A firm that rents equipment to hotels needs a two-cabin delivery robot. It carries orders and parcels from the lobby to guests' rooms, and rides the lifts by itself. One trip serves two rooms, and a guest at one open cabin must not reach into the other. The units move from hotel to hotel, get knocked by luggage trolleys and have drinks spilt in them. Hotel staff look after them, and the firm's technician changes worn parts on site.

Floors are carpet or tile, sometimes damp, and near stairs. Anyone must be able to stop the robot at once, and one failed contact must not keep it moving. It must hold itself on a ramp when power fails, yet one person must be able to free it and roll it out of a lift without tools.

It charges at the firm's docks: two sprung electrodes on the centreline, 101 and 127 mm above the floor, 29.5 V, 5 A.

| Need | Target or limit |
|---|---|
| Volume | 3,000 a year |
| Size over everything | 550 long, 470 wide, 1,100 mm high at most |
| Circle to turn on the spot | 650 mm at most |
| Mass, empty | 70 kg at most |
| Load | 10 kg in each cabin |
| Largest boxes, w × d × h | 270 × 370 × 280 and 270 × 370 × 210 mm |
| Spilt drink kept in, standing level | 1 litre |
| Speed | at least 1.2 m/s |
| Running time | 8 hours of mixed duty |
| Ramp, loaded | 10 degrees, up and down |
| Lift gap; square sill | 30 mm; 20 mm |
| Sideways push at the top, empty | 80 N without tipping |
| Door opening time | 4 s at most |
| Door force on a hand | 60 N at most; with power off, 100 N pushes it back |
| Battery change | 10 minutes, robot standing |

---

**What the ramp and the lift ask**

I plan for 63 kg empty, so 83 kg loaded, or 814 N. On 10 degrees the slope pulls with 814 × sin 10° = 141 N. With 160 mm wheels that is 141.4 × 0.08 / 2 = 5.7 N m a wheel. The lift sets the other limits: a small turning circle, and gaps and sills to cross.

**Drive wheels in the middle**

Two driven wheels at mid-length turn the body about its own centre. The farthest point of the safety edge is then 289.5 mm out, a circle of 579 mm. A driven axle at one end, 174 mm from the middle, would sweep about 890 mm and fail.

Each wheel is a bought hub motor rated at 8 N m, 15 peak, with no reducer to wear. At 1 N m an amp the ramp takes 5.7 A, and the driver is limited to 15. At 179 rpm the robot does 1.5 m/s. A spring-applied 10 N m brake in each hub holds the ramp without power.

**Keeping the tyres on the floor**

Four 75 mm castors near the corners steady the body. At the foot of a 10 degree ramp they bridge the corner, and the middle stands about 15 mm too high. Rigid drive wheels would hang in the air there, so each gets 25 mm of travel both ways.

A trailing arm is the usual answer. With a 100 mm arm pivoted at axle height, the ramp's 71 N of thrust a wheel shifts tyre load by 71 × 80 / 100 = 57 N, off the tyre in one direction. I put each wheel on an upright size 15 ball rail instead, so motor torque goes into the frame. The tyre stands 66 mm outside the rail. At full bump that gives 323 N × 66 mm = 21 N m, or about 550 N of couple over the carriage's 39 mm body, against its 11.4 kN rating.

The spring is 112 mm free and 84 fitted, at 5.3 N/mm: 148 N, plus about 44 N of wheel and carrier, gives 192 N a tyre. The ramp then needs a friction of 141 / 384 = 0.37, and rolling drag adds to that. A stiffer spring would go slack at full droop; a softer one lets the body nod more.

**A tall body on soft wheels**

Empty, the castors carry 618 − 384 = 234 N. A push at the top lifts one side's castors at 234 × 125 / 975 = 30 N. Beyond that the tyres must hold the body, so an 8 mm torsion bar ties the two carriers. Over 250 mm between its levers, and with 88 mm arms, it gives 17 N/mm between the wheels, while both still droop freely together. The bar and levers are quenched and tempered 42CrMo4.

The 8 mm steel base plate and the battery keep the weight low.

**Two doors that pass each other**

Hinged doors would swing into the guest or the lift wall. A leaf over a 320 mm opening has nowhere to slide sideways in a 420 mm body. So the doors run vertically. The upper leaf cannot go up, because its edge would reach 1,273 mm. The lower cannot go down, because the base is there. The upper leaf therefore slides down 320 mm outside the lower one, and the lower slides up 240 mm inside the upper. Whichever cabin is open, the leaves cover the other.

Each leaf runs on four acetal shoes in channels of the aluminium door posts. A cross shaft drives a belt on each side, so the leaf cannot rack. A worm gear motor at 120 rpm moves it 60 mm a turn, 320 mm in 2.7 s. The current limit stands at 40 N, which takes 40 × 9.55 mm = 0.38 of the motor's 0.6 N m. The lower leaf with its arms weighs about 1 kg and closes downward, so a hand there feels up to 50 N. With power off the motor's clutch slips at 0.6 N m / 9.55 mm = 63 N, or 73 N when that leaf is lifted.

**Cabins that stay clean**

Each cabin is one moulded ABS tub, 413 mm deep, with a 10 mm lip cemented across its mouth. The openings stay 315 and 235 mm high above the lip. The tray holds about 1.2 litres.

**Seeing low obstacles**

A lidar on the roof would miss suitcases. Mine looks out of a slot 200 to 222 mm high, and the neck that carries the tower stands in its blind quarter. A depth camera looks down from the top front, sonars see glass, four cliff sensors watch for stairs at the sides and rear, and a safety edge round the foot feels a touch, except across 50 mm in the middle of the rear. Near people the controller slows the robot to a speed at which a touch does no harm; the force has still to be measured to set it.

**Frame, skins and how they are made**

Base plate, castor bridges, deck, tower floor and shelves are laser-cut sheet, bent where needed. Steel posts and two milled pillars join base and deck. Four aluminium extrusions form the tower, and the door posts carry tracks, screw ports and finger guard in one section.

The upper shelf reaches about 160 mm past its last frame screws. With 10 kg at the mouth its 2 mm sheet alone would sag 98 × 160³ / (3 × 70,000 × 213) = 9 mm. So two bent aluminium angles, 20 × 18 mm and 240 mm long, are bonded under it out to the mouth. Their 4,270 mm⁴ bring the same sum to 0.4 mm, plus what the sheet gives between angles and frame.

At 3,000 a year moulds suit the skins, liners and doors. These ask for draft, 3 to 3.5 mm walls and cored bosses. ABS serves for most; the doors and cap are PC-ABS. A scuffed panel, except the base cover, comes off without disturbing the frame.

**Power, stopping and pushing**

The pack is bought: 25.6 V, 25 Ah, 640 Wh. Eight hours allow an average of 80 W. The stop button has two contacts. Each feeds its own drive relay and door relay, and the relays of each pair stand in series, so one welded contact cannot keep either supply on. The wheels ramp down and brake before their relays open.

The power switch has a third position that feeds the drivers' brake release inputs from the pack, for pushing. The boards shut down below 23 V, which leaves charge for this.

Two nickel-plated brass pads, 34 mm wide, meet the dock. A power trunk and a data trunk rise through the neck to the bay between the cabins, which holds the door motors and boards. Each skirt has one plug and a service loop.

**Order of assembly and service**

The base is built first: bridges with castors, pillars with rails, wheels from below, electronics, then struts and deck. The tower frame is built aside and bolted on, followed by liners, doors, shells and the snap-on cap. The skirts go on last, so they come off first. Two screws free the rear skirt, and the battery slides out by its handle. With the robot on blocks and the motor's cable unplugged and its tie cut behind the front skirt, a hub motor drops out through the base plate after four screws.

**Check against the brief**

- Volume: the processes suit 3,000 a year.
- Size: met, 497.5 × 425 × 975 mm over stop button and safety edge, within 550 × 470 × 1,100.
- Turning circle: met, 579 mm of 650.
- Mass: met, 63 kg of 70.
- Load: to be tested, with 10 kg at the mouth of the upper cabin, where the ribbed shelf overhangs its last frame screws.
- Boxes: met; the tubs narrow to 310 mm at the back, against 270, and the openings leave 35 and 25 mm above the boxes.
- Spill: met, about 1.2 litres against 1.
- Speed: met, 1.5 m/s against 1.2.
- Running time: to be tested against 80 W.
- Ramp: torque and brakes are enough; grip is to be tested. Starting at the foot, where the tyres droop, needs a better floor. If they slip there on damp tile, tread or springs must change. Doors first, 10 degrees is the most on which it can stop, so there is no margin. The controller therefore takes it down panel first, at a speed that stopping tests have still to set.
- Gap: a castor that rolls square across sinks 3 mm into 30; to be tested. Missed if it swivels along the gap, where its 25 mm wheel can drop in.
- Sill: to be tested. I expect 20 mm only square on and with a run-up of 0.6 m/s; from a creep, 10 mm. So the robot backs off and crosses square at 0.6 m/s if the lift leaves room. Without that room, or slowed near people, it misses the 20 mm, which stays open until the castors change.
- Side push: estimated at 90 N, to be tested. That is only 15% of the weight, and the body has little room for a wider track.
- Door time: met, 2.7 s plus ramps, of 4 s.
- Door force: 50 N powered and 73 N unpowered, both to be tested.
- Battery change: to be tested.
- Dock: met, pads at 101 and 127 mm.
- Stop by anyone at once: missed from the front, which has no button.
- Freeing without tools: met by the power switch, but missed with a dead or missing pack.
- Cabins kept apart: missed against force. With the lower cabin open, a guest who forces the upper leaf down lays the top 133 mm of the upper cabin bare.
- Stairs: open; only the depth camera looks for a drop ahead.
- Riding lifts: a lift radio is aboard; its link to each hotel's lifts has still to be worked out and tested.
- Trolley knocks: fins back the side walls, but the strength of skins and doors isn't shown and needs impact tests.

Some weak spots remain. The one stop button sits 145 mm above the floor at the rear, where a foot or palm finds it, but not from the front. The clutch that frees a hand also lets a thief force a door. With a dead or missing pack the brakes' hand levers lie behind the front skirt, which needs a tool. I expect a hard stop to make the body nod 4 to 5 degrees, still to be tested. The safety edge switches after 1 mm but cushions little. Changing a damper means removing both skirts and the battery.

The model below lacks these changes; all six hold up its release:

1. Put a second stop button on the front, level with the bay, wired in series with the first; work out a seat where neither trolleys nor the dock press it, and its cable through the neck.
2. Run a cable from the brakes' hand levers to a pull outside the skirt; work out its force.
3. Widen body and track by 40 mm, for 90 + 618 × 20 / 975 = 103 N of side push; the circle becomes 604 mm, and mass grows. Work out the new places of wheels, posts and doors.
4. Latch each leaf once it is fully shut, against forcing; work out its drive, and how it lets go when the pack is flat.
5. Fit larger castors for the sill, with wheels wider than the 30 mm gap; work out their room in the base.
6. Add cliff sensors ahead of the front castors; work out the speed from which they stop the robot short of a stair.

design.py (build123d, millimetres) builds the pieces and their assembly, and ends with product, the parts list, where each made piece names the folder of its shop programs. Its other words: bodies: what moves as one, the first standing still; joins: how the copies of a body hold; joints: a tree, each at 0 in the pose drawn; stops: copies that meet at the end of a range; loops: pins that close a linkage; couples: gears, screws, belts and cables; rolls: how it runs on the floor; springs: their two ends; order: each copy with the way it comes from, and how far; show: about six seconds of the product at work; along: threaded on before the wire is fixed; carries: the load of its use; yearly: how many are made in a year; spec: the ratings, loads, sizes and flows of such a product; drives: what moves each axis; tools: tool points with their payload; harnesses: wires and cables with their ends, holds and runs, cut to length. Part 1 of 4:

FILE: design.py
"""Two-cabin hotel delivery robot. The front, with the recessed panel, looks to -y; the doors look to +y."""

import contextlib
import functools
import math

from build123d import *


X, Y, Z = Vector(1, 0, 0), Vector(0, 1, 0), Vector(0, 0, 1)
SIDES = {"left": -1, "right": 1}
BOTH = (-1, 1)
CUT = Mode.SUBTRACT
ON_BASE = (Align.CENTER, Align.CENTER, Align.MIN)
CLEAR = {3: 3.4, 4: 4.5, 5: 5.5, 6: 6.6, 8: 9}  # ISO 273 clearance holes
PITCH = {3: 0.5, 4: 0.7, 5: 0.8, 6: 1, 8: 1.25}
SINK = {5: 11.3, 8: 18}  # countersinks for ISO 10642 heads
CLINCH = {3: 4.2, 4: 5.4, 5: 6.4}  # holes for self-clinching nuts and standoffs
GROMMET_HOLE = 25

# Body
WIDTH, LENGTH, HEIGHT = 420, 490, 975
CORNER_R, CROWN, WALL = 80, 5, 3
END_Y = LENGTH / 2
CORNER_X, CORNER_Y = WIDTH / 2 - CROWN - CORNER_R, END_Y - CORNER_R
BOSS_D, PILOT_D = 6.2, 2.3  # bosses for 2.9 tapping screws
LAP, LAP_DEPTH, LIP_END = 1.4, 2, 85  # lapped seams: thickness of each half, overlap, and where the cover's lip ends

# Skirts and base cover
RIM_Z, SKIRT_Z, SKIRT_TOP, BASE_TOP = 28, 36, 192, 200
SHOULDER_R, SEAM, SKIRT_DRAFT = 5, 0.5, 0.7
LIGHT = [(76, 153), (150, 155), (215, 163), (215, 172), (90, 175)]  # outline of a light strip in x and z
LIGHT_END_Y = 176
LENS_T, LENS_LEDGE = 1.6, 1.7  # each lens lies on a ledge of its skirt
LED_STRIP, LED_Z, LED_R, LED_FLAT = (125, 8, 1.5), 165, 61, 42  # length, width and thickness; it runs flat, then round the corner
LED_BAND, LED_EAR, LED_CRANK = (14, 2), (15, 19), 8  # the strip's carrier: height and thickness; its ears, inward of the corner, off its middle, and cranked outward
SCOOP_Z, SCOOP_DEPTH, SCOOP_HALF = 162, 22, (44, 70)
SKIRT_SCREWS, SKIRT_SCREW_Z, SKIRT_SCREW_SEAT = (-120, -40, 40, 120), 45, (7, 1)
SKIRT_FOOT, RAIL_BOSS, SKIRT_PIN, SKIRT_PIN_D, SKIRT_PIN_L = (48, 222), 8, (200, 5), 3, 12
RAIL_H, REAR_BOSS_X, REAR_TAB, REAR_SCREW_X, REAR_THREAD = 18, 82, 24, 16, 12
RIM_INSET, EDGE_H, EDGE_T = 2, 7, 4.5  # the safety edge on the rim stands out past skirts, screw heads and contacts
EDGE_LEAD, EDGE_NOTCH = (132, 33.7), (8, 184)  # its lead's y and z, on the left; width and inner end of the lead's notch
CLIFF, CLIFF_PITCH, CLIFF_WINDOW = (22, 12, 8), 15, 14  # cliff sensors: size, screws, and length of their windows in the base plate
REAR_CLIFF_X, SIDE_CLIFF_Y = 53, 112
FORK_X, FORK_L = SKIRT_PIN[0] - 5.4, 20
CONTACT_W, CONTACT_H, CONTACT_ZS = 34, 12, (101, 127)
CONTACT_T, CONTACT_DEPTH, CONTACT_HOLE_X, CONTACT_TAIL, CARRIER_T = 0.8, 10, 26, 42, 2.5
SPADE_W, SPADE_L = 6.3, 9  # IEC 61210 flat tab 6.3 x 0.8
BACK_PANEL, BACK_PANEL_FLOOR, BACK_PANEL_DEPTH = [(42, 106), (97, 190)], [(40, 109), (93, 190)], 0.8  # half of the sunk field round the stop button
STOP_Z, STOP_WELL_D, STOP_WELL_DEPTH, STOP_FLARE, STOP_LIP_R = 145, 54, 16, 15, 3
STOP_HEAD_D, STOP_HEAD_H, STOP_FLUTES = 30, 21, 12  # the head stands out of its well by more than its travel
STOP_HOLE, STOP_TRAVEL = 16.2, 4  # IEC 60947-5-1 panel hole for a 16 mm button
SONAR_D, SONAR_PITCH, SONAR_Z, REAR_SONAR_Z, SONAR_ANGLE = 14, 26, 243, 182, 17
SWITCH_AT, SWITCH_CUT = (-172, 221, 60), (13.5, 8.5)  # cut-out of a 15 x 10.5 rocker switch
LIDAR_Y, LIDAR_D, LIDAR_EAR = -180, 56, 38
NECK_INSET, NECK_FRONT = 14, -142
COVER_SCREWS = [(s * x, y) for s in BOTH for x, y in ((35, -105), (118, 60))]
TRUNKS = [(s * 161, 112) for s in BOTH]

# Tower shells
FLOOR_Z, TOWER_Z, SILL_TOP, BAND_Z = 222, 226, 242, 954
SHELL_TOP = HEIGHT - WALL
FRONT_SEAM_Y, DOOR_SEAM_Y = -160, 185
RECESS_W, RECESS_Z, RECESS_R = 244, (305, 951), 32
RECESS_FLOOR_W, RECESS_FLOOR_Z, RECESS_DEPTH, RECESS_BLEND = 222, (318, 926), (3, 14), 5
PORT_XS, PORT_D = (-29, 3, 29), 12
PORT_WINDOW_T, LAMP_WINDOW_T = 1.5, 2
FRONT_TAB_XS, SIDE_TAB_YS = (-85, 85), (-120, 10, 130)
TAB_W, FRONT_TONGUE, SIDE_TONGUE, FRONT_TAB, SIDE_TAB = 18, 234, 195, 226, 192
FIN_T, FIN_L = 1.8, 30  # fins that back covers against the frame
SILL_SCREWS, SILL_FOOT = [(s * 176, 208) for s in BOTH], 4

# Top cap; places are in the plane of the sunk panel
PANEL_W, PANEL_Y, PANEL_Z, PANEL_TILT = 256, (-190, END_Y + 60), 971, 1
FLANK_W, FLANK_R = 60, 56  # the slopes at both sides of the panel
PANEL_SEAM_Y, PANEL_SEAM = 122, (1.5, 0.4)
SCREEN_Y, SCREEN_WINDOW, SCREEN_BEZEL, GLASS_ROOM = -32, (238, 144), 4, 1.5
SCREEN_BOSSES = [(x, SCREEN_Y + s * 85) for x in (-90, 90) for s in BOTH]
MIC_Y, MIC_R, MIC_BOARD, MIC_BOSS_X = -150, 22, (88, 56), 36
MIC_PORT, MIC_DUCT, MIC_FOAM, MIC_GAP = 2, 3, 2, 1.4  # port and gasket hole resonate at 13 kHz, above speech; the foam free and squeezed
MIC_SPACER, MIC_WASHER = (7, 10, 4), (3.2, 9, 0.8)  # bore, outside and length
READER_Y, READER_D, READER_BOSS_X = 152, 16, 17
CAP_BOSS, CAP_FOAM, READER_CASE, MEMBRANE, CAP_FIN_X = 6.5, 1.5, 26, (8, 0.3), 152
HOOK_X, HOOK_YS, HOOK_W, BARB, BARB_RAMP = 172, (-100, 45, 122), 30, 0.8, 55

# Cabins and doors
CABIN_W, CABIN_R, CABIN_DRAFT, LINER_WALL = 320, 20, 0.7, 3.5
CABIN_MOUTH, CABIN_BACK = 208, -205
THRESHOLD_H, THRESHOLD_T, THRESHOLD_FOOT, THRESHOLD_LEDGE, THRESHOLD_MITRE = 10, 2.5, 8, 24, 50
CABINS = {"lower": (235.5, THRESHOLD_H + 235), "upper": (623, THRESHOLD_H + 315)}  # floor, and height from there
FACE_HALF = CABIN_W / 2 + LINER_WALL + 0.2
APRON_SEAM_Z, APRON_SCREWS = 560, (-120, 0, 120)
LAMP_DROP, LAMP_SLOT, CABIN_BOSS = 42, (80, 10), 8
LIGHT_BOARD, LIGHT_HOLE_X, LED_ROW, FIXING_ROW = (84, 32), 25, 7, -11
CABIN_CAMERA_X, CABIN_CAMERA_EAR = 90, 14
UPPER_DOOR_Z, LOWER_DOOR_Z = (563, 953), (243, 575)
LUG_W, LUG_T = 34, 2.5
LOWER_DOOR, LOWER_DOOR_R = [(138, 236.5), (185, 199)], 30  # half of its middle line in plan

# Door drives. Sizes called _U count from the middle of a door post's web.
POST_X, WEB, POST_FRONT = 181, 5, 25
TRACK_Y, TRACK_W, TRACK_SLOT, TRACK_U, TRACK_WALL = 165, 20, 10, 6, 2.5
POST_PORTS = [(2.5, 30), (0, 148)]
JAMB_U, JAMB_Y, JAMB_RETURN_U, JAMB_T, JAMB_HOLE = 11, 194, -8, 2, 6.5  # middle line of the finger guard between side wall and lower door
ARM_U, ARM_T, BELT_U = 11.5, 2, 8.5
SHOE_L, SHOE_PITCH, CLAMP_L, CLAMP_PITCH, CLAMP_SOLE_U, CLAMP_FLOOR_U, FLAG_H = 40, 24, 36, 15, 3.6, 5.3, 24
BELT_PITCH, BELT_W, BELT_BACK, BELT_LAND, BELT_TOOTH = 3, 6, 0.8, 0.38, 1.15  # HTD 3M
PULLEY_TEETH, PULLEY_FACE, PULLEY_FLANGE, PULLEY_HUB = 20, 7, 23, 6
PULLEY_R = PULLEY_TEETH * BELT_PITCH / (2 * math.pi)
SET_SCREW_U = BELT_U + PULLEY_FACE / 2 + 1 + PULLEY_HUB / 2
SHAFT_D, SHAFT_FLAT, SHAFT_FLAT_L = 8, 3.5, 8
SHAFT_BEARING, BEARING_FLANGE = (8, 10.6, 16, 5), (18, 1.1)  # F688: bore, inner ring, outside and width; its flange
SHAFT_SEAT_D, SHAFT_SEAT_SINK = SHAFT_BEARING[2] - 0.01, SHAFT_BEARING[2] + 0.6  # M7
SENSOR_Y, SENSOR_L, SENSOR_SCREW, SENSOR_SEAT, BUMPER_D, IDLER_THROW = 136, 22, 16, 5.5, 8, 1.5
MOTOR_X, MOTOR_T, COLLAR_X, MOTOR_TAIL = 48, 33, 10, 104
MOTOR_HOLES, MOTOR_FLOAT_D = [(y, z) for y in (-35, 13) for z in (-15, 15)], 5.5  # wide holes let each motor settle on its shaft
BRACKET_Y, BRACKET_TOP, BRACKET_SCREWS = (18, 122), 590, [(0, 32), (0, 81)]
DOORS = {  # lane: outside (1) or inside (-1) the post; shaft: y and z; span: to the idler; clamp, shoes and lugs are heights, shut
    "upper": dict(lane=1, travel=-320, shaft=(62, 535), span=396, clamp=892, shoes=(700, 875), lugs=(660, 915), lug_y=172),
    "lower": dict(lane=-1, travel=240, shaft=(100, 565), span=324, clamp=610, shoes=(320, 545), lugs=(285, 550), lug_y=187),
}

# Tower frame
SHEET = 2
SHELF_TOPS, SHELF_FLANGE, SHELF_SCREW_DROP = {"lower": 507, "upper": CABINS["upper"][0] - LINER_WALL}, 20, 13
SHELF_HALF, SHELF_WING = (160, CABIN_MOUTH - LINER_WALL), (-168, 54)
RIB_LEG, RIB_X, RIB_YS = 20, 158, (-40, 200)  # ribs under the upper shelf: width of the bonded leg, outer face, and ends
UPRIGHT, UPRIGHT_Y, SHELF_SCREW_Y = (12, 40), -150, 42
FRAME_X = POST_X - WEB / 2
UPRIGHT_X, UPRIGHT_PORT = FRAME_X + UPRIGHT[0] / 2, 14
TOP_PLATE_Z, TOP_INSET, TOP_WINDOW = 952, 6, (0, -35, 290, 300)
FRAME_H = TOP_PLATE_Z - TOWER_Z
FRAME_PORTS = [(s * x, y) for s in BOTH for x, y in [(POST_X + u, y) for u, y in POST_PORTS] + [(UPRIGHT_X, UPRIGHT_Y + k * UPRIGHT_PORT) for k in BOTH]]
SEAT, SEAT_XS, SEAT_H = (30, 380), (-130, 0, 130), CABINS["lower"][0] - LINER_WALL - TOWER_Z
CAMERA_BACK, CAMERA_EAR = 20, (42, -8)
SPEAKER_AT, SPEAKER_PITCH = (182, -70), 33
AERIALS, AERIAL_Z = {"4G": 132, "Wi-Fi": -10, "lift": -132}, 770  # further apart than a quarter wave, 83 at 900 MHz

# Chassis
BASE_T, PLATE_T, PLATE_INSET = SKIRT_Z - RIM_Z, 4, 6
DECK_Z, DECK_T = 182, 6
DECK_TOP = DECK_Z + DECK_T
POST_D, POST_THREAD = 16, 14
POSTS = [(s * 92, -102) for s in BOTH]
NECK_POSTS = [(s * x, y) for s in BOTH for x, y in ((74, -88), (105, 116))]
CASTOR_D, CASTOR_W, CASTOR_H, CASTOR_TRAIL, CASTOR_HOLES, CASTOR_T, CASTOR_WELL, CASTOR_Y = 75, 25, 100, 18, 48, 2.5, 116, 174
BRIDGE = [(86, -55), (162, -31), (162, 31), (86, 55), (62, 55), (56, 34)]  # half of its outline; y runs outward from the castors
BRIDGE_POST, BRIDGE_TOP = (73, 46), CASTOR_H + BASE_T
BATTERY, BATTERY_Y, BATTERY_LEAD = (128, 350, 63), 30, (-44, 76)  # the lead's x and z on the rear face
PAD, PAD_T, PAD_GAP, PAD_Z = (70, 12), 4, 2.8, 47
BATTERY_STOP_Y, REAR_RAIL_Y = BATTERY_Y - BATTERY[1] / 2 - PAD_GAP, END_Y - WALL - RAIL_BOSS - SHEET
BATTERY_STOP_SCREWS = [(s * 25, -20) for s in BOTH]
HOOD, HOOD_WING, HOOD_SCREWS = (112, 266), (-62, 20), [(s * 46, end * 126) for s in BOTH for end in BOTH]

# Suspension. Each wheel rides on an upright ball rail, so that its torque leaves the tyre's load alone.
WHEEL_D, WHEEL_W, TRACK = 160, 45, 340
AXLE_Z = WHEEL_D / 2
SLIDE_X, DROOP, BUMP = 104, 25, 25
GUIDE_W, GUIDE_H, GUIDE_L, GUIDE_PITCH, GUIDE_SINK = 15, 15, 140, 60, (7.5, 5.3)  # profile rail of size 15, ISO 12090
RUNNER, RUNNER_GAP, RUNNER_PITCH, RUNNER_THREAD, RUNNER_Z = (61.4, 34, 28), 4.3, 26, 5, 120  # its carriage: length, width, and height over the rail's seat
CARRIER_BAR, SEAT_DEPTH = (40, 22), 1.5
CARRIER_FRONT, CARRIER_FOOT, CARRIER_RELIEF, CARRIER_TOP = -5.5, -12, (8.5, 18), 70  # from the axle
PILLAR, PILLAR_SCREWS, PILLAR_PINS, PILLAR_PIN_DEPTH, GUIDE_THREAD = (20, 60), (22, 42), (6, 55), 5, 8  # screws and pins count from the rail's side
CAP_W, CAP_L, CAP_T, CAP_TONGUE, CAP_SCREWS = 30, 44, 8, (14, 6), [(x, y) for x in (-8, 8) for y in (-15, 15)]
CARRIER_THREAD = 12
STRUT_Y, STRUT_DROP, STRUT_HOLE, STRUT_BAR, STRUT_SCREW_Y = -52, 10, 32, (62, 14, 5), 24
EYE_PIN_D, EYE_W, EYE_R, EYE_BAR_D = 6, 12, 8, 10
DAMPER_SEAT, SEAT_DISH, SPRING_D, SPRING_WIRE, SPRING_COILS, SPRING_FREE = 14, 1.5, 32, 3.2, 8.5, 112
HATCH = (66, -84, 24)  # inner edge, front and back of the openings through which the hub motors drop out and a key reaches the struts

# Anti-roll bar. It ties the two wheels with 17 N/mm, so that the tyres hold the body up against a side push, and both still droop freely together.
ROLL_BAR_AT, ROLL_PIN, ROLL_FLATS, ROLL_RUNOUT = (92, 156), (5, 63), 6, 3.5  # the bar's y and z; each carrier's pin, from the axle
ROLL_BUSH, ROLL_BUSH_FLANGE = (8.06, 10, 10), (15, 1)  # ISO 3547 flanged bush: bore, outside and length
SHOULDER_SCREW = (6, 10, 5, 9.5)  # ISO 7379: the shoulder's diameter and length, then the thread's
LEVER_BAR, LEVER_TAIL, LEVER_L, LEVER_SLOTS, LEVER_SCREW = (18, 8), 12, 102, (9, 85), 6.5  # lengths count from the bar

# Wheel arches
ARCH_X, ARCH_DEPTH, ARCH_R, ARCH_T, ARCH_DRAFT = 143, 51, 84, 2, 1
ARCH_SCREW, ARCH_FOOT, ARCH_EAR, ARCH_BOSS = (92.5, 5), (16, 2.5), (124, 18), 8

# Hub motor. Its z runs outward along the axle from the tyre's middle.
HUB_D, BRAKE_D, BRAKE_L, AXLE_D, AXLE_FLATS = 134, 90, 22, 17, 15
FLAT_END = SLIDE_X + CARRIER_BAR[0] / 2 - TRACK / 2
AXLE_END = FLAT_END - CARRIER_BAR[0] - 1
LEAD_D, LEAD_X, LEAD_Y = 12, 75, 16
TREAD_BLOCKS, TREAD_GROOVE = 36, (4, 2.5, 16)  # width, depth and length from the tyre's flank

# Electronics. Sockets: x and y on their board.
PCB_T, PCB_R, STANDOFF = 1.6, 2, 10
POWER_BOARD, POWER_BOARD_AT = (200, 100), (-77, 160)
POWER_HOLES = [(90, -22), (90, 41), (26, 41), (-38, 41), (-80, 3), (-50, -22), (-8, -34)]
DOOR_BOARD, DOOR_BOARD_AT = (90, 140), (-108, -85)
DOOR_HOLES = [(x, y) for x in (-40, 40) for y in (-65, 65)]
COMPUTER, COMPUTER_HOLES = (100, 72), [(x, y) for x in (-45, 45) for y in (-26, 26)]
NAVIGATION_AT, SCREEN_COMPUTER_AT = (85, 174), (105, -95)
NAVIGATION_SOCKETS = {"power": ("JST XH 4", -30, -30), "lidar": ("JST PH 6", -8, -30), "trunk": ("JST PH 4", 30, -30), "fan": ("JST PH 2", 30, 30)}
SCREEN_SOCKETS = {
    "power": ("JST XH 4", -30, 30), "trunk": ("JST PH 4", 10, 30), "display": ("DF13 2x10", 30, 30), "left speaker": ("JST PH 2", -12, 30),
    "right speaker": ("JST PH 2", 44, 0), "voice": ("JST PH 4", -42, 0), "depth": ("JST PH 4", -32, -30), "upper": ("JST PH 4", -15, -30), "lower": ("JST PH 4", 2, -30),
    "4G": ("U.FL", 15, -30), "Wi-Fi": ("U.FL", 25, -30), "lift": ("U.FL", 35, -30),
}
DRIVER, DRIVER_EAR = (80, 60, 28), 46
DRIVER_SOCKETS = {"phases": ("MR60", (0, 32, 8), Y), "sensors": ("Micro-Fit 2x5", (0, 32, 21), Y), "supply": ("XT30", (0, 22, 30), Z), "command": ("JST PH 5", (0, 10, 30), Z)}


# ---------------------------------------------------------------- features that many pieces share

def block(x0, x1, y0, y1, z0, z1, mode=Mode.ADD):
    with Locations(((x0 + x1) / 2, (y0 + y1) / 2, (z0 + z1) / 2)):
        Box(abs(x1 - x0), abs(y1 - y0), abs(z1 - z0), mode=mode)


def rods(points, way, d, length, mode=Mode.ADD):
    with Locations(*[Plane(Vector(p), z_dir=way).location for p in points]):
        Cylinder(d / 2, length, align=ON_BASE, mode=mode)


def holes(points, way, d, depth):
    rods(points, way, d, depth, CUT)


def disc(d, z0, z1, mode=Mode.ADD):
    rods([(0, 0, z0)], Z, d, z1 - z0, mode)


def cones(points, way, d, length, draft, mode=Mode.ADD):
    """Round features of diameter d at the points, which widen along way by the draft."""
    with Locations(*[Plane(Vector(p), z_dir=way).location for p in points]):
        Cone(d / 2, d / 2 + length * math.tan(math.radians(draft)), length, align=ON_BASE, mode=mode)


def bosses(tips, way, length, draft=1):
    """Cored screw bosses that run from their tips into a wall that is length away."""
    cones(tips, way, BOSS_D, length + WALL / 2, draft)
    cones(tips, way, PILOT_D, length + 0.7, -0.6, CUT)


def drafted_pad(plane, w, h, r, length, grow, mode=Mode.ADD):
    """A rounded pad or pocket on the plane, which is larger by grow all round at its far end."""
    with BuildSketch(plane) as near:
        RectangleRounded(w, h, r)
    with BuildSketch(plane.offset(length)) as far:
        RectangleRounded(w + 2 * grow, h + 2 * grow, r + grow)
    loft([near.sketch, far.sketch], ruled=True, mode=mode)


def facing_front(x, y, z):
    """A plane whose x and y are the robot's x and z."""
    return Plane((x, y, z), X, -Y)


def folded(plane, line, t, r):
    """Section of a wall t thick along a middle line, with inside radius r at each bend."""
    line = [Vector(p) for p in line]
    ways = [(b - a).normalized() for a, b in zip(line, line[1:])]
    pairs = list(zip(ways[:1] + ways, ways + ways[-1:]))
    mitres = [Z.cross(a + b) * (t / 2 / (1 + a.dot(b))) for a, b in pairs]
    with BuildSketch() as section:
        Polygon(*[p - m for p, m in zip(line, mitres)], *[p + m for p, m in zip(line, mitres)][::-1], align=None)
        for p, m, (a, b) in list(zip(line, mitres, pairs))[1:-1]:
            for side in BOTH:
                fillet(section.vertices().sort_by_distance(p + m * side)[0], r if a.cross(b).Z * side > 0 else r + t)
    return plane * section.sketch


def turned(profile, mode=Mode.ADD):
    """Revolves a list of (diameter, z) about z; a third number rounds that corner."""
    with BuildSketch(Plane.XZ) as section:
        Polygon(*[(d / 2, z) for d, z, *_ in profile], align=None)
        for d, z, r in (corner for corner in profile if len(corner) == 3):
            fillet(section.vertices().sort_by_distance((d / 2, z))[0], r)
    revolve(section.sketch, Axis.Z, mode=mode)


@functools.cache
def outline(inset, z, draft=0):
    """The body in plan: flat ends, crowned sides and round corners. With draft, the sides leave the middle at that angle."""
    r, lean = CORNER_R - inset, 2 * math.atan(CROWN / CORNER_Y) - math.radians(draft)
    x, y = CORNER_X + r * math.cos(lean), CORNER_Y + r * math.sin(lean)
    knee = (x + y * math.tan(lean) - WIDTH / 2 + inset) / (math.tan(lean) - math.tan(math.radians(draft)))  # where a side's end tangents meet
    with BuildSketch(Plane.XY.offset(z)) as plan:
        with BuildLine():
            for s in BOTH:
                middle = (s * (WIDTH / 2 - inset), 0)
                if draft:
                    for end in BOTH:
                        Bezier(middle, (middle[0] - s * knee * math.tan(math.radians(draft)), end * knee), (s * x, end * y))
                else:
                    ThreePointArc((s * x, -s * y), middle, (s * x, s * y))
                RadiusArc((s * x, s * y), (s * CORNER_X, s * (END_Y - inset)), -r)
                Line((s * CORNER_X, s * (END_Y - inset)), (-s * CORNER_X, s * (END_Y - inset)))
                RadiusArc((-s * CORNER_X, s * (END_Y - inset)), (-s * x, s * y), -r)
        make_face()
    return plan.sketch


def body(inset, z0, z1, mode=Mode.ADD, draft=0):
    return extrude(outline(inset, z0, draft), z1 - z0, dir=Z, mode=mode)


def keep_y(y0, y1):
    block(-WIDTH, WIDTH, y0, y1, -1, HEIGHT + 1, Mode.INTERSECT)


def side_wall(y, inset):
    """How far the crowned side is from the middle at y."""
    return WIDTH / 2 - inset - CROWN * (y / CORNER_Y) ** 2


def windows(z, depth, *openings):
    with BuildSketch(Plane.XY.offset(z)) as cut:
        for x, y, w, h in openings:
            with Locations((x, y)):
                RectangleRounded(w, h, min(w, h) / 4 if min(w, h) < 40 else 10)
    extrude(cut.sketch, depth, mode=CUT)


def level(points, z):
    return [(x, y, z) for x, y in points]


def handed(part, side):
    return part if side > 0 else mirror(part, Plane.YZ)


PANEL = Plane((0, 0, PANEL_Z), X, Z.rotate(Axis.X, -PANEL_TILT))
BROW_WAY = Vector(0, RECESS_FLOOR_Z[1] - RECESS_Z[1], -RECESS_DEPTH[1]).normalized()  # the recess's top bevel looks forward and down
BROW = Plane((0, -END_Y + RECESS_DEPTH[1] / 2, (RECESS_Z[1] + RECESS_FLOOR_Z[1]) / 2), X, BROW_WAY)
CAMERA_SEAT = BROW.offset(-CAMERA_BACK)
SONARS = [facing_front(0, -END_Y, SONAR_Z)] + [
    Plane((s * CORNER_X, -CORNER_Y, SONAR_Z), X.rotate(Axis.Z, s * SONAR_ANGLE), -Y.rotate(Axis.Z, s * SONAR_ANGLE)).offset(CORNER_R - 1) for s in BOTH]


# ---------------------------------------------------------------- skin of the base

@functools.cache
def scoop(grow):
    """The sloping hollow under the lidar."""
    with BuildPart() as hollow:
        for z, half, depth in ((SCOOP_Z - 2, SCOOP_HALF[0], -1), (BASE_TOP + 1, SCOOP_HALF[1], SCOOP_DEPTH)):
            with BuildSketch(Plane((0, -END_Y + 1.2 * grow, z))):
                Polygon((-half - 6, -6), (half + 6, -6), (half - depth, depth), (depth - half, depth), align=None)
        loft(ruled=True)
    return hollow.part


@functools.cache
def light_strip(side, end, gap):
    """The room of one corner light, less a gap all round."""
    with BuildPart() as strip:
        for y, less in ((LIGHT_END_Y + gap, gap + 0.8), (END_Y + 1, gap)):
            with BuildSketch(facing_front(0, end * y, 0)):
                Polygon(*[(side * x, z) for x, z in LIGHT][::side], align=None)
                offset(amount=0.1 - less, kind=Kind.INTERSECTION)
        loft(ruled=True)
    return strip.part


@functools.cache
def base_skin(inset, z0, z1):
    """The base's outside, or a surface that far within it, with the scoop and the wells of both switches."""
    with BuildPart() as skin:
        body(inset, z0, z1, draft=SKIRT_DRAFT)
        if z1 == BASE_TOP - inset:
            fillet(skin.edges().group_by(Axis.Z)[-1], SHOULDER_R - inset)
        add(scoop(inset), mode=CUT)
        floor = STOP_WELL_D + 2 * inset - 2 * (STOP_WELL_DEPTH + inset) * math.tan(math.radians(STOP_FLARE))
        cones([(0, END_Y - STOP_WELL_DEPTH - inset, STOP_Z)], Y, floor, 2 * STOP_WELL_DEPTH, STOP_FLARE, CUT)
        pocket = Plane(SWITCH_AT, X, Y).offset(-inset * 2 / 3)
        drafted_pad(pocket, SWITCH_CUT[0] + 4 + 1.5 * inset, SWITCH_CUT[1] + 4 + 1.5 * inset, 1 + inset / 2, 25, 1, CUT)
    return skin.part


def lap_room(inset, gap):
    """Where the base cover's lip hangs inside the skirts; it stops short of the scoop."""
    with BuildPart() as room:
        body(inset, SKIRT_TOP + SEAM - LAP_DEPTH - gap, SKIRT_TOP + SEAM, draft=SKIRT_DRAFT)
        block(gap - LIP_END, LIP_END - gap, -LENGTH, -CORNER_Y, 0, BASE_TOP, CUT)
    return room.part


def light_ears(side, end, inward):
    return [(side * (CORNER_X - LED_EAR[0]), end * (CORNER_Y + LED_R + LED_CRANK - inward), LED_Z + k * LED_EAR[1]) for k in BOTH]


def skirt(end):
    """What both skirts share: wall, rebated top edge, forked feet, rebated light windows and the bosses of the light carriers."""
    with BuildPart() as half:
        add(base_skin(0, SKIRT_Z, SKIRT_TOP))
        chamfer(half.edges().group_by(Axis.Z)[0], WALL / 2)
        add(base_skin(WALL, RIM_Z, BASE_TOP), mode=CUT)
        add(lap_room(LAP, 0.3), mode=CUT)
        with BuildPart():  # a fork at the end of each side slides onto a pin in the base plate
            with BuildSketch(Plane.YZ):
                Polygon(*[(0, SKIRT_Z), (end * FORK_L, SKIRT_Z), (end * FORK_L, SKIRT_Z + WALL), (0, SKIRT_Z + WALL - 0.4)][::end], align=None)
            extrude(amount=WIDTH, both=True)
            body(WALL - 1, RIM_Z, STOP_Z, Mode.INTERSECT, SKIRT_DRAFT)
            with BuildSketch(Plane.XY.offset(RIM_Z)):
                inner = [(FORK_X + 0.4, 0), (FORK_X, end * FORK_L)]
                Polygon(*[*inner, *[(-u, v) for u, v in inner[::-1]]][::end], align=None)
                with GridLocations(2 * SKIRT_PIN[0], 0, 2, 1):
                    SlotCenterToCenter(2 * SKIRT_PIN[1] + 2, SKIRT_PIN_D + 0.3, rotation=90)
                    RegularPolygon(3.6, 4)  # lead-in
            extrude(amount=STOP_Z, mode=CUT)
        keep_y(end * SEAM / 2, end * LENGTH)
        for side in BOTH:
            add(light_strip(side, end, LENS_LEDGE), mode=CUT)
            with BuildPart(mode=CUT):
                add(light_strip(side, end, 0))
                body(LENS_T, STOP_Z, SKIRT_TOP, CUT)
            bosses(light_ears(side, end, 0), Y * end, CORNER_R - WALL - LED_R - LED_CRANK)
    return half.part


def make_front_skirt():
    foot = CONTACT_T + END_Y - CONTACT_DEPTH
    with BuildPart() as part:
        add(skirt(-1))
        for d, depth in ((CLEAR[3], WALL), SKIRT_SCREW_SEAT):
            holes([(x, -END_Y, SKIRT_SCREW_Z) for x in SKIRT_SCREWS], Y, d, depth)
        for z in CONTACT_ZS:
            with Locations((0, -END_Y, z)):
                Box(CONTACT_W + 0.8, 2 * WALL, CONTACT_H + 0.8, mode=CUT)
            bosses([(s * CONTACT_HOLE_X, -foot, z) for s in BOTH], -Y, END_Y - WALL - foot)
    return part.part


def screw_tab(plane, reach, w=13, t=WALL, under=0, forked=True):
    """A tab for a screw at the plane's origin; the wall is reach away along the plane's y. Behind the seat it has draft."""
    seat, tip = (7, -5) if forked else (4, -6)
    rise = (reach - seat) * math.tan(math.radians(0.6))
    with BuildPart() as tab:
        with BuildSketch():
            Polygon((1 - w / 2, tip), (w / 2 - 1, tip), (w / 2, reach), (-w / 2, reach), align=None)
            if forked:
                Circle(CLEAR[4] / 2, mode=CUT)
                Polygon(*[(u * CLEAR[4] / 2, v) for u, v in ((-1.1, tip), (1.1, tip), (1, 0), (-1, 0))], align=None, mode=CUT)
        extrude(amount=2 * t, both=True)
        with BuildSketch(Plane.YZ):
            Polygon((tip, 0), (seat, 0), (reach, -rise * under), (reach, t + rise), (seat, t), (tip, t), align=None)
        extrude(amount=w, both=True, mode=Mode.INTERSECT)
    add(plane * tab.part)


CLIFF_SCREWS = [(s * CLIFF_PITCH / 2, 0) for s in BOTH]
REAR_BOSSES = [s * x for s in BOTH for x in (REAR_BOSS_X, *(REAR_CLIFF_X + u for u, _ in CLIFF_SCREWS))]


def make_rear_skirt():
    with BuildPart() as part:
        add(skirt(1))
        for half, depth in ((BACK_PANEL, 0), (BACK_PANEL_FLOOR, BACK_PANEL_DEPTH)):
            with BuildSketch(facing_front(0, END_Y - depth, 0)):
                Polygon(*half, *[(-x, z) for x, z in half[::-1]], align=None)
        loft(ruled=True, mode=CUT)
        fillet(part.edges().filter_by(GeomType.CIRCLE).sort_by_distance((0, END_Y, STOP_Z - STOP_WELL_D / 2))[0], STOP_LIP_R)
        holes([(0, END_Y - STOP_WELL_DEPTH, STOP_Z)], -Y, STOP_HOLE, WALL)
        holes([(s * SONAR_PITCH / 2, END_Y, REAR_SONAR_Z) for s in BOTH], -Y, SONAR_D, WALL)
        with Locations(SWITCH_AT):
            Box(SWITCH_CUT[0], 2 * WALL, SWITCH_CUT[1], mode=CUT)
        bosses([(x, END_Y - WALL - RAIL_BOSS, SKIRT_SCREW_Z) for x in REAR_BOSSES], Y, RAIL_BOSS)
    return part.part


def corner_lens(side):
    """The opal lens of the front right and rear left corners, or its mirror image."""
    with BuildPart() as lens:
        body(0, STOP_Z, SKIRT_TOP)
        body(LENS_T, STOP_Z, SKIRT_TOP, CUT)
        add(light_strip(1, -1, 0.3), mode=Mode.INTERSECT)
    return handed(lens.part, side)


def make_right_lens():
    return corner_lens(1)


def make_left_lens():
    return corner_lens(-1)


def corner_band(r0, r1, flat, height):
    """A wall between two radii that follows the front right corner, about the corner's centre, as far as the LED strip goes."""
    reach = LED_R * math.cos((LED_STRIP[0] - LED_FLAT) / LED_R)
    with BuildSketch() as plan:
        for r, mode in ((r1, Mode.ADD), (r0, CUT)):
            SlotCenterPoint((-flat, 0), (0, 0), 2 * r, mode=mode)
        with Locations((-flat, -reach)):
            Rectangle(WIDTH, WIDTH, align=(Align.MIN, Align.MAX), mode=Mode.INTERSECT)
    extrude(plan.sketch, height / 2, both=True)


def make_light_carrier():
    """Holds an LED strip at an even distance behind its lens; turned over, it fits the other hand."""
    high, t = LED_BAND
    with BuildPart() as carrier:
        corner_band(LED_R - t, LED_R, LED_FLAT, high)
        drafted_pad(facing_front(0, -LED_R, 0), WIDTH, high, 1, -LED_R, -0.7, Mode.INTERSECT)
        ear = [(t / 2 - LED_R - out, z) for out, z in ((0, high / 2), (LED_CRANK, high / 2 + LED_CRANK), (LED_CRANK, LED_EAR[1] + 4))]
        extrude(folded(Plane.YZ.offset(-LED_EAR[0]), [(y, -z) for y, z in ear[::-1]] + ear, t, 1), 5, both=True)
        holes([(-LED_EAR[0], -LED_R - LED_CRANK, k * LED_EAR[1]) for k in BOTH], Y, CLEAR[3], t)
    return carrier.part


def neck_plan(inset, z):
    """The neck stands in the lidar's blind quarter."""
    apex, front = LIDAR_Y + inset * math.sqrt(2), NECK_FRONT + inset
    with BuildSketch(Plane.XY.offset(z)) as plan:
        add(outline(NECK_INSET + inset, 0))
        Polygon((apex - front, front), (front - apex, front), (LENGTH - apex, LENGTH), (apex - LENGTH, LENGTH), align=None, mode=Mode.INTERSECT)
        fillet([v for v in plan.vertices() if v.Y < CORNER_Y / 2], 30 - inset)
    return plan.sketch


def make_base_cover():
    under, rim, top = BASE_TOP - WALL, SKIRT_TOP + SEAM, FLOOR_Z - SEAM
    with BuildPart() as cover:
        add(base_skin(0, rim, BASE_TOP))
        add(lap_room(WALL - LAP, 0))
        add(base_skin(WALL, rim - LAP_DEPTH, under), mode=CUT)
        loft([neck_plan(0, BASE_TOP), neck_plan(0.4, top)], ruled=True)
        loft([neck_plan(2.6, BASE_TOP), neck_plan(2.2, top)], ruled=True, mode=CUT)
        cones(level(COVER_SCREWS, DECK_TOP), Z, 9, under - DECK_TOP, 1)
        cones(level(COVER_SCREWS, BASE_TOP), -Z, CLEAR[4], BASE_TOP - DECK_TOP, 1, CUT)
        holes([(0, LIDAR_Y, under)], Z, LIDAR_D + 2, WALL)
        holes(level(NECK_POSTS, under), Z, POST_D + 2, WALL)
        holes(level(TRUNKS, under), Z, GROMMET_HOLE + 8, WALL)
    return cover.part


def rim_gap():
    block(-REAR_TAB - 1, REAR_TAB + 1, 0, LENGTH, 0, SKIRT_Z, CUT)  # the rear rail's black tab fills this gap


def lead_notch(z0, z1):
    block(-WIDTH, -EDGE_NOTCH[1], EDGE_LEAD[0] - EDGE_NOTCH[0] / 2, EDGE_LEAD[0] + EDGE_NOTCH[0] / 2, z0, z1, CUT)


def make_rim():
    with BuildPart() as rim:
        body(RIM_INSET, RIM_Z, SKIRT_Z - SEAM)
        body(PLATE_INSET, RIM_Z, SKIRT_Z, CUT)
        rim_gap()
        lead_notch((RIM_Z + SKIRT_Z) / 2, SKIRT_Z)
    return rim.part


# ---------------------------------------------------------------- skin of the tower

@functools.cache
def tower_skin(inset, z0, z1):
    """The tower's outside, or a surface that far within it, with the front recess."""
    low, high = [Vector(0, inset - END_Y + depth, z) for depth, z in zip(RECESS_DEPTH, RECESS_FLOOR_Z)]
    with BuildPart() as skin:
        body(inset, z0, z1)
        with BuildSketch(facing_front(0, inset - END_Y, sum(RECESS_Z) / 2)):
            RectangleRounded(RECESS_W + inset, RECESS_Z[1] - RECESS_Z[0], RECESS_R)
        with BuildSketch(Plane((low + high) / 2, X, X.cross(high - low))):
            RectangleRounded(RECESS_FLOOR_W + inset, (high - low).length, RECESS_R / 2)
        loft(ruled=True, mode=CUT)
        if not inset:
            front, floor = skin.faces().filter_by(GeomType.PLANE).filter_by(lambda face: face.normal_at().Y < -0.999).sort_by(Axis.Y)
            fillet(front.inner_wires()[0].edges() + floor.edges(), RECESS_BLEND)
    return skin.part


def tongue(plane, reach):
    """A foot that stands on the tower floor, with a tongue in the floor's slot; the wall is reach away along the plane's y."""
    with BuildSketch(Plane(plane.origin, plane.y_dir, plane.x_dir)) as section:
        Polygon((-1.7, -PLATE_T + 0.5), (0.9, -PLATE_T + 0.5), (1.7, -2), (1.7, 0), (reach, 0), (reach, WALL), (-1.7, WALL - 0.4), align=None)
    extrude(section.sketch, TAB_W / 2, both=True)


def seam_lap(side, gap):
    """In plan, the front shell's lip that the side wall covers."""
    x, y = side_wall(FRONT_SEAM_Y, WALL), FRONT_SEAM_Y
    with BuildSketch(Plane.XY.offset(TOWER_Z)) as lip:
        Polygon(*[(side * (x + u), y + v) for u, v in ((0.1 - 3 * gap, -1), (LAP + 0.3 + gap, -1), (LAP + 0.2 + gap, 4 + gap), (0.4 - 3 * gap, 4 + gap))][::side], align=None)
    return lip.sketch


def make_front_shell(drilled=True):
    with BuildPart() as shell:
        add(tower_skin(0, TOWER_Z, SHELL_TOP))
        add(tower_skin(WALL, FLOOR_Z, HEIGHT), mode=CUT)
        keep_y(-LENGTH, FRONT_SEAM_Y)
        for side in BOTH:
            extrude(seam_lap(side, 0), SHELL_TOP - TOWER_Z, dir=Z)
        holes([(x, -END_Y, BROW.origin.Z) for x in PORT_XS], Y, PORT_D, 2 * RECESS_DEPTH[1])
        for seat in SONARS if drilled else SONARS[:1]:
            holes([seat.from_local_coords((s * SONAR_PITCH / 2, 0, WALL)) for s in BOTH], -seat.z_dir, SONAR_D, 4 * WALL)
        for x in FRONT_TAB_XS:
            tongue(Plane((x, -FRONT_TONGUE, TOWER_Z), -X, Z), END_Y - 2 - FRONT_TONGUE)
            screw_tab(Plane((x, -FRONT_TAB, TOP_PLATE_Z + SHEET), -X, Z), END_Y - 2 - FRONT_TAB)
    return shell.part


def fin(plane, length):
    """From its tip on the plane into a wall that is length away."""
    drafted_pad(plane, FIN_T - 0.4, FIN_L, 0.5, length, 0.2)


def side_panel(side):
    post_face = [POST_X + u + WEB for u, _ in POST_PORTS]
    fins = [(FRAME_X + UPRIGHT[0], UPRIGHT_Y + 10, z) for z in (420, 720)] + [(post_face[0], POST_PORTS[0][1], z) for z in (420, 720)] + [(post_face[1], POST_PORTS[1][1], 520)]
    with BuildPart() as wall:
        body(0, TOWER_Z, SHELL_TOP)
        body(WALL, TOWER_Z, SHELL_TOP, CUT)
        block(0, WIDTH, FRONT_SEAM_Y + SEAM, DOOR_SEAM_Y - SEAM, 0, HEIGHT, Mode.INTERSECT)
        extrude(seam_lap(1, 0.25), SHELL_TOP - TOWER_Z, dir=Z, mode=CUT)
        for y in SIDE_TAB_YS:
            tongue(Plane((SIDE_TONGUE, y, TOWER_Z), -Y, Z), side_wall(y, 2) - SIDE_TONGUE)
            screw_tab(Plane((SIDE_TAB, y, TOP_PLATE_Z + SHEET), -Y, Z), side_wall(y, 2) - SIDE_TAB)
        for x, y, z in fins:
            fin(Plane((x + SEAM, y, z), Y, X), side_wall(y, 2) - x - SEAM)
    return handed(wall.part, side)


def make_right_wall():
    return side_panel(1)


def make_left_wall():
    return side_panel(-1)


@functools.cache
def cap_skin(inset):
    """The top, or a surface that far under it, with its sunk panel, which runs out over the doors and so drains."""
    middle, long = sum(PANEL_Y) / 2, PANEL_Y[1] - PANEL_Y[0]
    with BuildPart() as skin:
        loft([outline(inset, BAND_Z), outline(inset + 0.4, HEIGHT - inset)], ruled=True)
        with BuildSketch(Plane((0, middle, HEIGHT - inset))):
            RectangleRounded(PANEL_W + 2 * FLANK_W, long, FLANK_R)
        with BuildSketch(Plane(PANEL.from_local_coords((0, middle, -inset)), X, PANEL.z_dir)):
            RectangleRounded(PANEL_W, long - 20, 14)
        loft(ruled=True, mode=CUT)
        if not inset:
            band = skin.faces().filter_by(lambda face: abs(face.normal_at().Z) < 0.1)
            fillet(band.edges().filter_by(lambda edge: edge.bounding_box().min.Z > BAND_Z + 1), 1.5)
    return skin.part


def on_panel(points, depth):
    return [PANEL.from_local_coords((x, y, -depth)) for x, y in points]


MIC_PORTS = [(MIC_R * math.cos(k * math.pi / 3), MIC_R * math.sin(k * math.pi / 3)) for k in range(6)]
MIC_BOSSES, MIC_BOSS = [(s * MIC_BOSS_X, MIC_Y) for s in BOTH], MIC_GAP + PCB_T + MIC_SPACER[2]
READER_BOSSES = [(s * READER_BOSS_X, READER_Y) for s in BOTH]


def make_top_cap():
    with BuildPart() as cap:
        body(WALL + 0.3, SHELL_TOP - 2.5, SHELL_TOP + 1)  # the lip that locates the shells
        body(WALL + 2, BAND_Z, HEIGHT, CUT)
        keep_y(-LENGTH, DOOR_SEAM_Y - 2)
        for y in HOOK_YS:
            block(-WIDTH, WIDTH, y - HOOK_W / 2 - 5, y + HOOK_W / 2 + 5, BAND_Z, HEIGHT, CUT)
        for s in BOTH:
            with BuildSketch(*[facing_front(0, y, TOP_PLATE_Z) for y in HOOK_YS]):  # snap hooks under the top plate; their ramps let go when the cap is prised
                rise, ramp = SHELL_TOP + 1 - TOP_PLATE_Z, (BARB + 0.1) / math.tan(math.radians(BARB_RAMP))
                hook = [(-1.7, -4), (-0.5, -4), (BARB, -1.2), (BARB, -ramp), (-0.1, 0), (-0.1, rise), (-2.2, rise)]
                Polygon(*[(s * (HOOK_X + u), z) for u, z in hook][::s], align=None)
            extrude(amount=HOOK_W / 2, both=True)
            for y in HOOK_YS:
                fin(Plane((s * CAP_FIN_X, y, TOP_PLATE_Z + SHEET)), rise - SHEET)
        with BuildPart(mode=CUT):  # lip, hooks and fins end in the middle of the top's wall
            block(-WIDTH, WIDTH, -LENGTH, LENGTH, BAND_Z + 1, HEIGHT)
            add(cap_skin(WALL / 2), mode=CUT)
        with BuildPart():
            add(cap_skin(0))
            add(cap_skin(WALL), mode=CUT)
            with BuildPart(mode=CUT):  # the band hangs over the doors only
                block(-WIDTH, WIDTH, -LENGTH, DOOR_SEAM_Y + SEAM, BAND_Z, SHELL_TOP)
                body(4 * WALL, BAND_Z, SHELL_TOP, CUT)
        drafted_pad(Plane(on_panel([(0, SCREEN_Y)], WALL + 0.5)[0], X, PANEL.z_dir), *SCREEN_WINDOW, 2, WALL + 1, 0.2, CUT)
        drafted_pad(Plane(on_panel([(0, PANEL_SEAM_Y)], PANEL_SEAM[1])[0], X, PANEL.z_dir), PANEL_W - 2, PANEL_SEAM[0], 0.5, 1, 0.5, CUT)
        cones(on_panel([(0, READER_Y)], WALL + 0.5), Z, READER_D, WALL + 1, 2, CUT)
        holes(on_panel([(x, MIC_Y + y) for x, y in MIC_PORTS], WALL + 0.5), Z, MIC_PORT, WALL + 1)
        for places, length in ((SCREEN_BOSSES + READER_BOSSES, CAP_BOSS), (MIC_BOSSES, MIC_BOSS)):
            bosses(on_panel(places, WALL + length), PANEL.z_dir, length, 2)
    return cap.part


def make_sill():
    with BuildPart() as sill:
        loft([outline(0, TOWER_Z), outline(0.3, SILL_TOP)], ruled=True)
        fillet(sill.edges().group_by(Axis.Z)[-1], 1.5)
        loft([outline(WALL, TOWER_Z), outline(WALL + 0.3, SILL_TOP - WALL)], ruled=True, mode=CUT)
        keep_y(DOOR_SEAM_Y + SEAM, LENGTH)
        for x, y in ((FACE_HALF, CABIN_MOUTH + THRESHOLD_T), (POST_X + JAMB_U + JAMB_T / 2, JAMB_Y + JAMB_T / 2)):
            block(-x - SEAM, x + SEAM, 0, y + SEAM, TOWER_Z, SILL_TOP, CUT)
        cones(level(SILL_SCREWS, TOWER_Z), Z, 14, SILL_TOP - TOWER_Z - 1, 1)
        cones(level(SILL_SCREWS, TOWER_Z + SILL_FOOT), Z, 9, SILL_TOP - TOWER_Z, 1, CUT)
        holes(level(SILL_SCREWS, TOWER_Z), Z, CLEAR[4], SILL_FOOT)
    return sill.part


def lug_x(door):
    """The outer face of a door's arm, on which its lugs lie."""
    return POST_X + door["lane"] * (ARM_U + ARM_T / 2) + ARM_T / 2


def lug_seats(door):
    return [Plane((s * lug_x(door), door["lug_y"], z), -Z * s, X * s) for s in BOTH for z in door["lugs"]]


def door_lugs(door, reach, drilled):
    for seat in lug_seats(door):
        screw_tab(seat, reach, LUG_W, LUG_T, 1, False)
        if drilled:
            holes([seat.origin], seat.z_dir, CLEAR[3], LUG_T)


def make_upper_door(drilled=True):
    with BuildPart() as door:
        body(0, *UPPER_DOOR_Z)
        body(WALL, *UPPER_DOOR_Z, CUT)
        keep_y(DOOR_SEAM_Y + 2 * SEAM, LENGTH)
        with BuildPart():
            door_lugs(DOORS["upper"], 30, drilled)
            body(WALL / 2, *UPPER_DOOR_Z, Mode.INTERSECT)
    return door.part


def make_lower_door(drilled=True):
    with BuildPart() as door:
        line = [(-x, y) for x, y in LOWER_DOOR[::-1]] + LOWER_DOOR
        extrude(folded(Plane.XY.offset(LOWER_DOOR_Z[0]), line, WALL, LOWER_DOOR_R), LOWER_DOOR_Z[1] - LOWER_DOOR_Z[0], dir=Z)
        door_lugs(DOORS["lower"], 24, drilled)
    return door.part


@functools.cache
def cabin_room(name, grow):
    """The floor is level, so the ceiling takes the draft of both."""
    floor, high = CABINS[name]
    back = CABIN_BACK - grow
    with BuildPart() as room:
        for y, less in ((CABIN_MOUTH, 0), (back, 2 * (CABIN_MOUTH - back) * math.tan(math.radians(CABIN_DRAFT)))):
            with BuildSketch(facing_front(0, y, floor - grow)):
                RectangleRounded(CABIN_W + 2 * grow - less, high + 2 * grow - less, CABIN_R + grow, align=(Align.CENTER, Align.MIN))
        loft(ruled=True)
        fillet(room.edges().group_by(Axis.Y)[0], 6 + grow)
    return room.part


def lamp_z(name):
    return sum(CABINS[name]) - LAMP_DROP

def liner(name, face):
    """A cabin: a tub with a face frame whose apron hides the bay between the cabins."""
    floor, z, back = CABINS[name][0], lamp_z(name), CABIN_BACK - LINER_WALL
    with BuildPart() as tub:
        add(cabin_room(name, LINER_WALL))
        block(-FACE_HALF, FACE_HALF, CABIN_MOUTH - LINER_WALL, CABIN_MOUTH, *face)
        add(cabin_room(name, 0), mode=CUT)
        holes([(x, CABIN_MOUTH, SHELF_TOPS[name] - SHELF_SCREW_DROP) for x in APRON_SCREWS], -Y, CLEAR[4], LINER_WALL)
        with BuildSketch(facing_front(0, CABIN_BACK, z)):
            SlotOverall(*LAMP_SLOT)
            with Locations((CABIN_CAMERA_X, 0)):
                Circle(5)
        extrude(amount=LINER_WALL, mode=CUT)
        bosses([(s * LIGHT_HOLE_X, back - CABIN_BOSS, z - LED_ROW + FIXING_ROW) for s in BOTH], Y, CABIN_BOSS, 2)
        bosses([(CABIN_CAMERA_X + s * CABIN_CAMERA_EAR, back - CABIN_BOSS, z) for s in BOTH], Y, CABIN_BOSS, 2)
        cones([(0, back - CABIN_BOSS - 3, floor + CABINS[name][1] / 2)], Y, 3.5, CABIN_BOSS + 4, 2)  # stub of the sprue
    return tub.part


def make_lower_liner():
    return liner("lower", (CABINS["lower"][0] - THRESHOLD_FOOT, APRON_SEAM_Z - SEAM))


def make_upper_liner():
    return liner("upper", (APRON_SEAM_Z + SEAM, BAND_Z - SEAM))


def threshold_section():
    """A lip across a cabin's mouth, with a ledge that bridges the gap to the lower door's path. The origin is the floor's edge."""
    t, top = THRESHOLD_T, THRESHOLD_H
    with BuildSketch() as section:
        Polygon((0, -THRESHOLD_FOOT), (t, -THRESHOLD_FOOT), (t, top - t), (THRESHOLD_LEDGE, top - t), (THRESHOLD_LEDGE, top), (0, top), align=None)
        fillet([v for v in section.vertices() if v.Y > 0], 1)
    return section.sketch


def make_threshold():
    short = FACE_HALF - 2 * THRESHOLD_LEDGE * math.tan(math.radians(THRESHOLD_MITRE))
    with BuildPart() as threshold:
        extrude(Plane.YZ * threshold_section(), FACE_HALF, both=True)
        with BuildSketch():
            Polygon((-FACE_HALF, 0), (FACE_HALF, 0), (short, 2 * THRESHOLD_LEDGE), (-short, 2 * THRESHOLD_LEDGE), align=None)
        extrude(amount=2 * THRESHOLD_H, both=True, mode=Mode.INTERSECT)
    return threshold.part


def make_port_window():
    with BuildPart() as window:
        with BuildSketch():
            RectangleRounded(80, 20, 3)
        extrude(amount=PORT_WINDOW_T)
    return window.part


def make_lamp_window():
    with BuildPart() as window:
        with BuildSketch():
            SlotOverall(LAMP_SLOT[0] + 10, LAMP_SLOT[1] + 10)
        extrude(amount=LAMP_WINDOW_T)
    return window.part


def make_screen_gasket():
    with BuildPart() as gasket:
        with BuildSketch():
            RectangleRounded(SCREEN_WINDOW[0] + 12, SCREEN_WINDOW[1] + 12, 4)
            RectangleRounded(*SCREEN_WINDOW, 2, mode=CUT)
        extrude(amount=CAP_FOAM)
    return gasket.part


def make_reader_gasket():
    with BuildPart() as gasket:
        disc(READER_CASE, 0, CAP_FOAM)
        disc(READER_D, 0, CAP_FOAM, CUT)
    return gasket.part


def make_microphone_gasket():
    with BuildPart() as gasket:
        disc(2 * MIC_R + 20, 0, MIC_FOAM)
        holes(level(MIC_PORTS, 0), Z, MIC_DUCT, MIC_FOAM)
    return gasket.part


def make_contact():
    """A charging contact; its pad looks to -y from y = 0."""
    x, pad, foot = (CONTACT_W - CONTACT_T) / 2, CONTACT_T / 2, CONTACT_DEPTH + CONTACT_T / 2
    with BuildPart() as contact:
        extrude(folded(Plane.XY, [(-CONTACT_HOLE_X - 6, foot), (-x, foot), (-x, pad), (x, pad), (x, foot), (CONTACT_TAIL, foot)], CONTACT_T, CONTACT_T), CONTACT_H / 2, both=True)
        holes([(s * CONTACT_HOLE_X, CONTACT_DEPTH, 0) for s in BOTH], Y, CLEAR[3], CONTACT_T)
        for s in BOTH:
            block(CONTACT_TAIL - SPADE_L, CONTACT_TAIL, 0, 2 * foot, s * SPADE_W / 2, s * CONTACT_H, CUT)
        holes([(CONTACT_TAIL - 4, CONTACT_DEPTH, 0)], Y, 1.7, CONTACT_T)  # the receptacle's detent
    return contact.part


def make_contact_carrier():
    """Clamps the contacts' feet, and backs their pads with ribs."""
    half, rib = (CONTACT_ZS[1] - CONTACT_ZS[0]) / 2, CONTACT_DEPTH
    with BuildPart() as carrier:
        drafted_pad(Plane.XY, 2 * CONTACT_HOLE_X + 12, 2 * half + 16, 4, -CARRIER_T, 0.1)
        for y in (-half, half):
            holes([(s * CONTACT_HOLE_X, y, 0) for s in BOTH], -Z, CLEAR[3], CARRIER_T)
            for x in (-9, 0, 9):
                drafted_pad(Plane((x, y, 0)), 2, CONTACT_H - 2, 0.6, rib, -0.2)
    return carrier.part


def circuit_board(size, fixings, ports=(), fixing_d=3.2):
    with BuildPart() as board:
        with BuildSketch():
            RectangleRounded(*size, PCB_R)
        extrude(amount=PCB_T)
        holes(level(fixings, 0), Z, fixing_d, PCB_T)
        if ports:
            holes(level(ports, 0), Z, 0.5, PCB_T)
    return board.part


LIGHT_HOLES = [(s * LIGHT_HOLE_X, FIXING_ROW) for s in BOTH]
MIC_HOLES = [(s * MIC_BOSS_X, 0) for s in BOTH]


def make_power_board():
    return circuit_board(POWER_BOARD, POWER_HOLES)


def make_door_board():
    return circuit_board(DOOR_BOARD, DOOR_HOLES)


def make_light_board():
    return circuit_board(LIGHT_BOARD, LIGHT_HOLES)


def make_microphone_board():
    """It slips over the cap's bosses, so that its microphones lie close behind their ports."""
    return circuit_board(MIC_BOARD, MIC_HOLES, MIC_PORTS, MIC_SPACER[0])


# ---------------------------------------------------------------- chassis

CASTORS = [(s * CORNER_X, end * CASTOR_Y) for end in BOTH for s in BOTH]
CASTOR_SCREWS = [(s * CASTOR_HOLES / 2, k * CASTOR_HOLES / 2) for s in BOTH for k in BOTH]
BRIDGE_POSTS = [(s * BRIDGE_POST[0], k * BRIDGE_POST[1]) for s in BOTH for k in BOTH]
SKIRT_PINS = [(s * SKIRT_PIN[0], end * SKIRT_PIN[1]) for s in BOTH for end in BOTH]
FRONT_RAIL_SCREWS = [(s * SKIRT_FOOT[0], -SKIRT_FOOT[1]) for s in BOTH]
REAR_RAIL_SCREWS = [(s * REAR_SCREW_X, REAR_RAIL_Y) for s in BOTH]
ARCH_SCREWS = [(s * (ARCH_X + ARCH_SCREW[1]), end * ARCH_SCREW[0]) for s in BOTH for end in BOTH]
SIDE_CLIFF_X = ARCH_X + ARCH_DEPTH - ARCH_T - ARCH_BOSS
RUNNER_Y = CARRIER_FRONT + CARRIER_BAR[1] - SEAT_DEPTH
PILLAR_Y = RUNNER_Y + RUNNER[2] - SEAT_DEPTH
POST_L, NECK_POST_L, BRIDGE_POST_L, POST_DRILL = DECK_Z - SKIRT_Z, FLOOR_Z - DECK_TOP, CASTOR_H - SKIRT_Z, POST_THREAD + 4
TAP_DRILL, TAP_RUNOUT = {3: 2.5, 4: 3.3, 5: 4.2, 6: 5, 8: 6.8}, POST_DRILL - POST_THREAD


def shifted(points, by):
    return [(x + by[0], y + by[1]) for x, y in points]


def on_pillars(ys):
    return [(s * SLIDE_X, PILLAR_Y + y) for s in BOTH for y in ys]


def strut_screws(side):
    return [(side * SLIDE_X, STRUT_Y + k * STRUT_SCREW_Y) for k in BOTH]


def sunk_holes(points, way, d, sink, depth):
    with Locations(*[Plane(Vector(p), z_dir=-way).location for p in points]):
        CounterSinkHole(d / 2, sink / 2, depth, 90)


def blind_threads(points, way, d, depth):
    holes(points, way, d, depth)
    holes(points, way, TAP_DRILL[d], depth + TAP_RUNOUT)


DRIVER_FIXINGS = [(s * LEAD_X + k * DRIVER_EAR, 0) for s in BOTH for k in BOTH]
POWER_FIXINGS, NAVIGATION_FIXINGS = shifted(POWER_HOLES, POWER_BOARD_AT), shifted(COMPUTER_HOLES, NAVIGATION_AT)
DOOR_FIXINGS, SCREEN_FIXINGS = shifted(DOOR_HOLES, DOOR_BOARD_AT), shifted(COMPUTER_HOLES, SCREEN_COMPUTER_AT)
DECK_SCREWS = POSTS + on_pillars(PILLAR_SCREWS)
BASE_SINKS = DECK_SCREWS + [at for end in BOTH for at in shifted(BRIDGE_POSTS, (0, end * CASTOR_Y))]
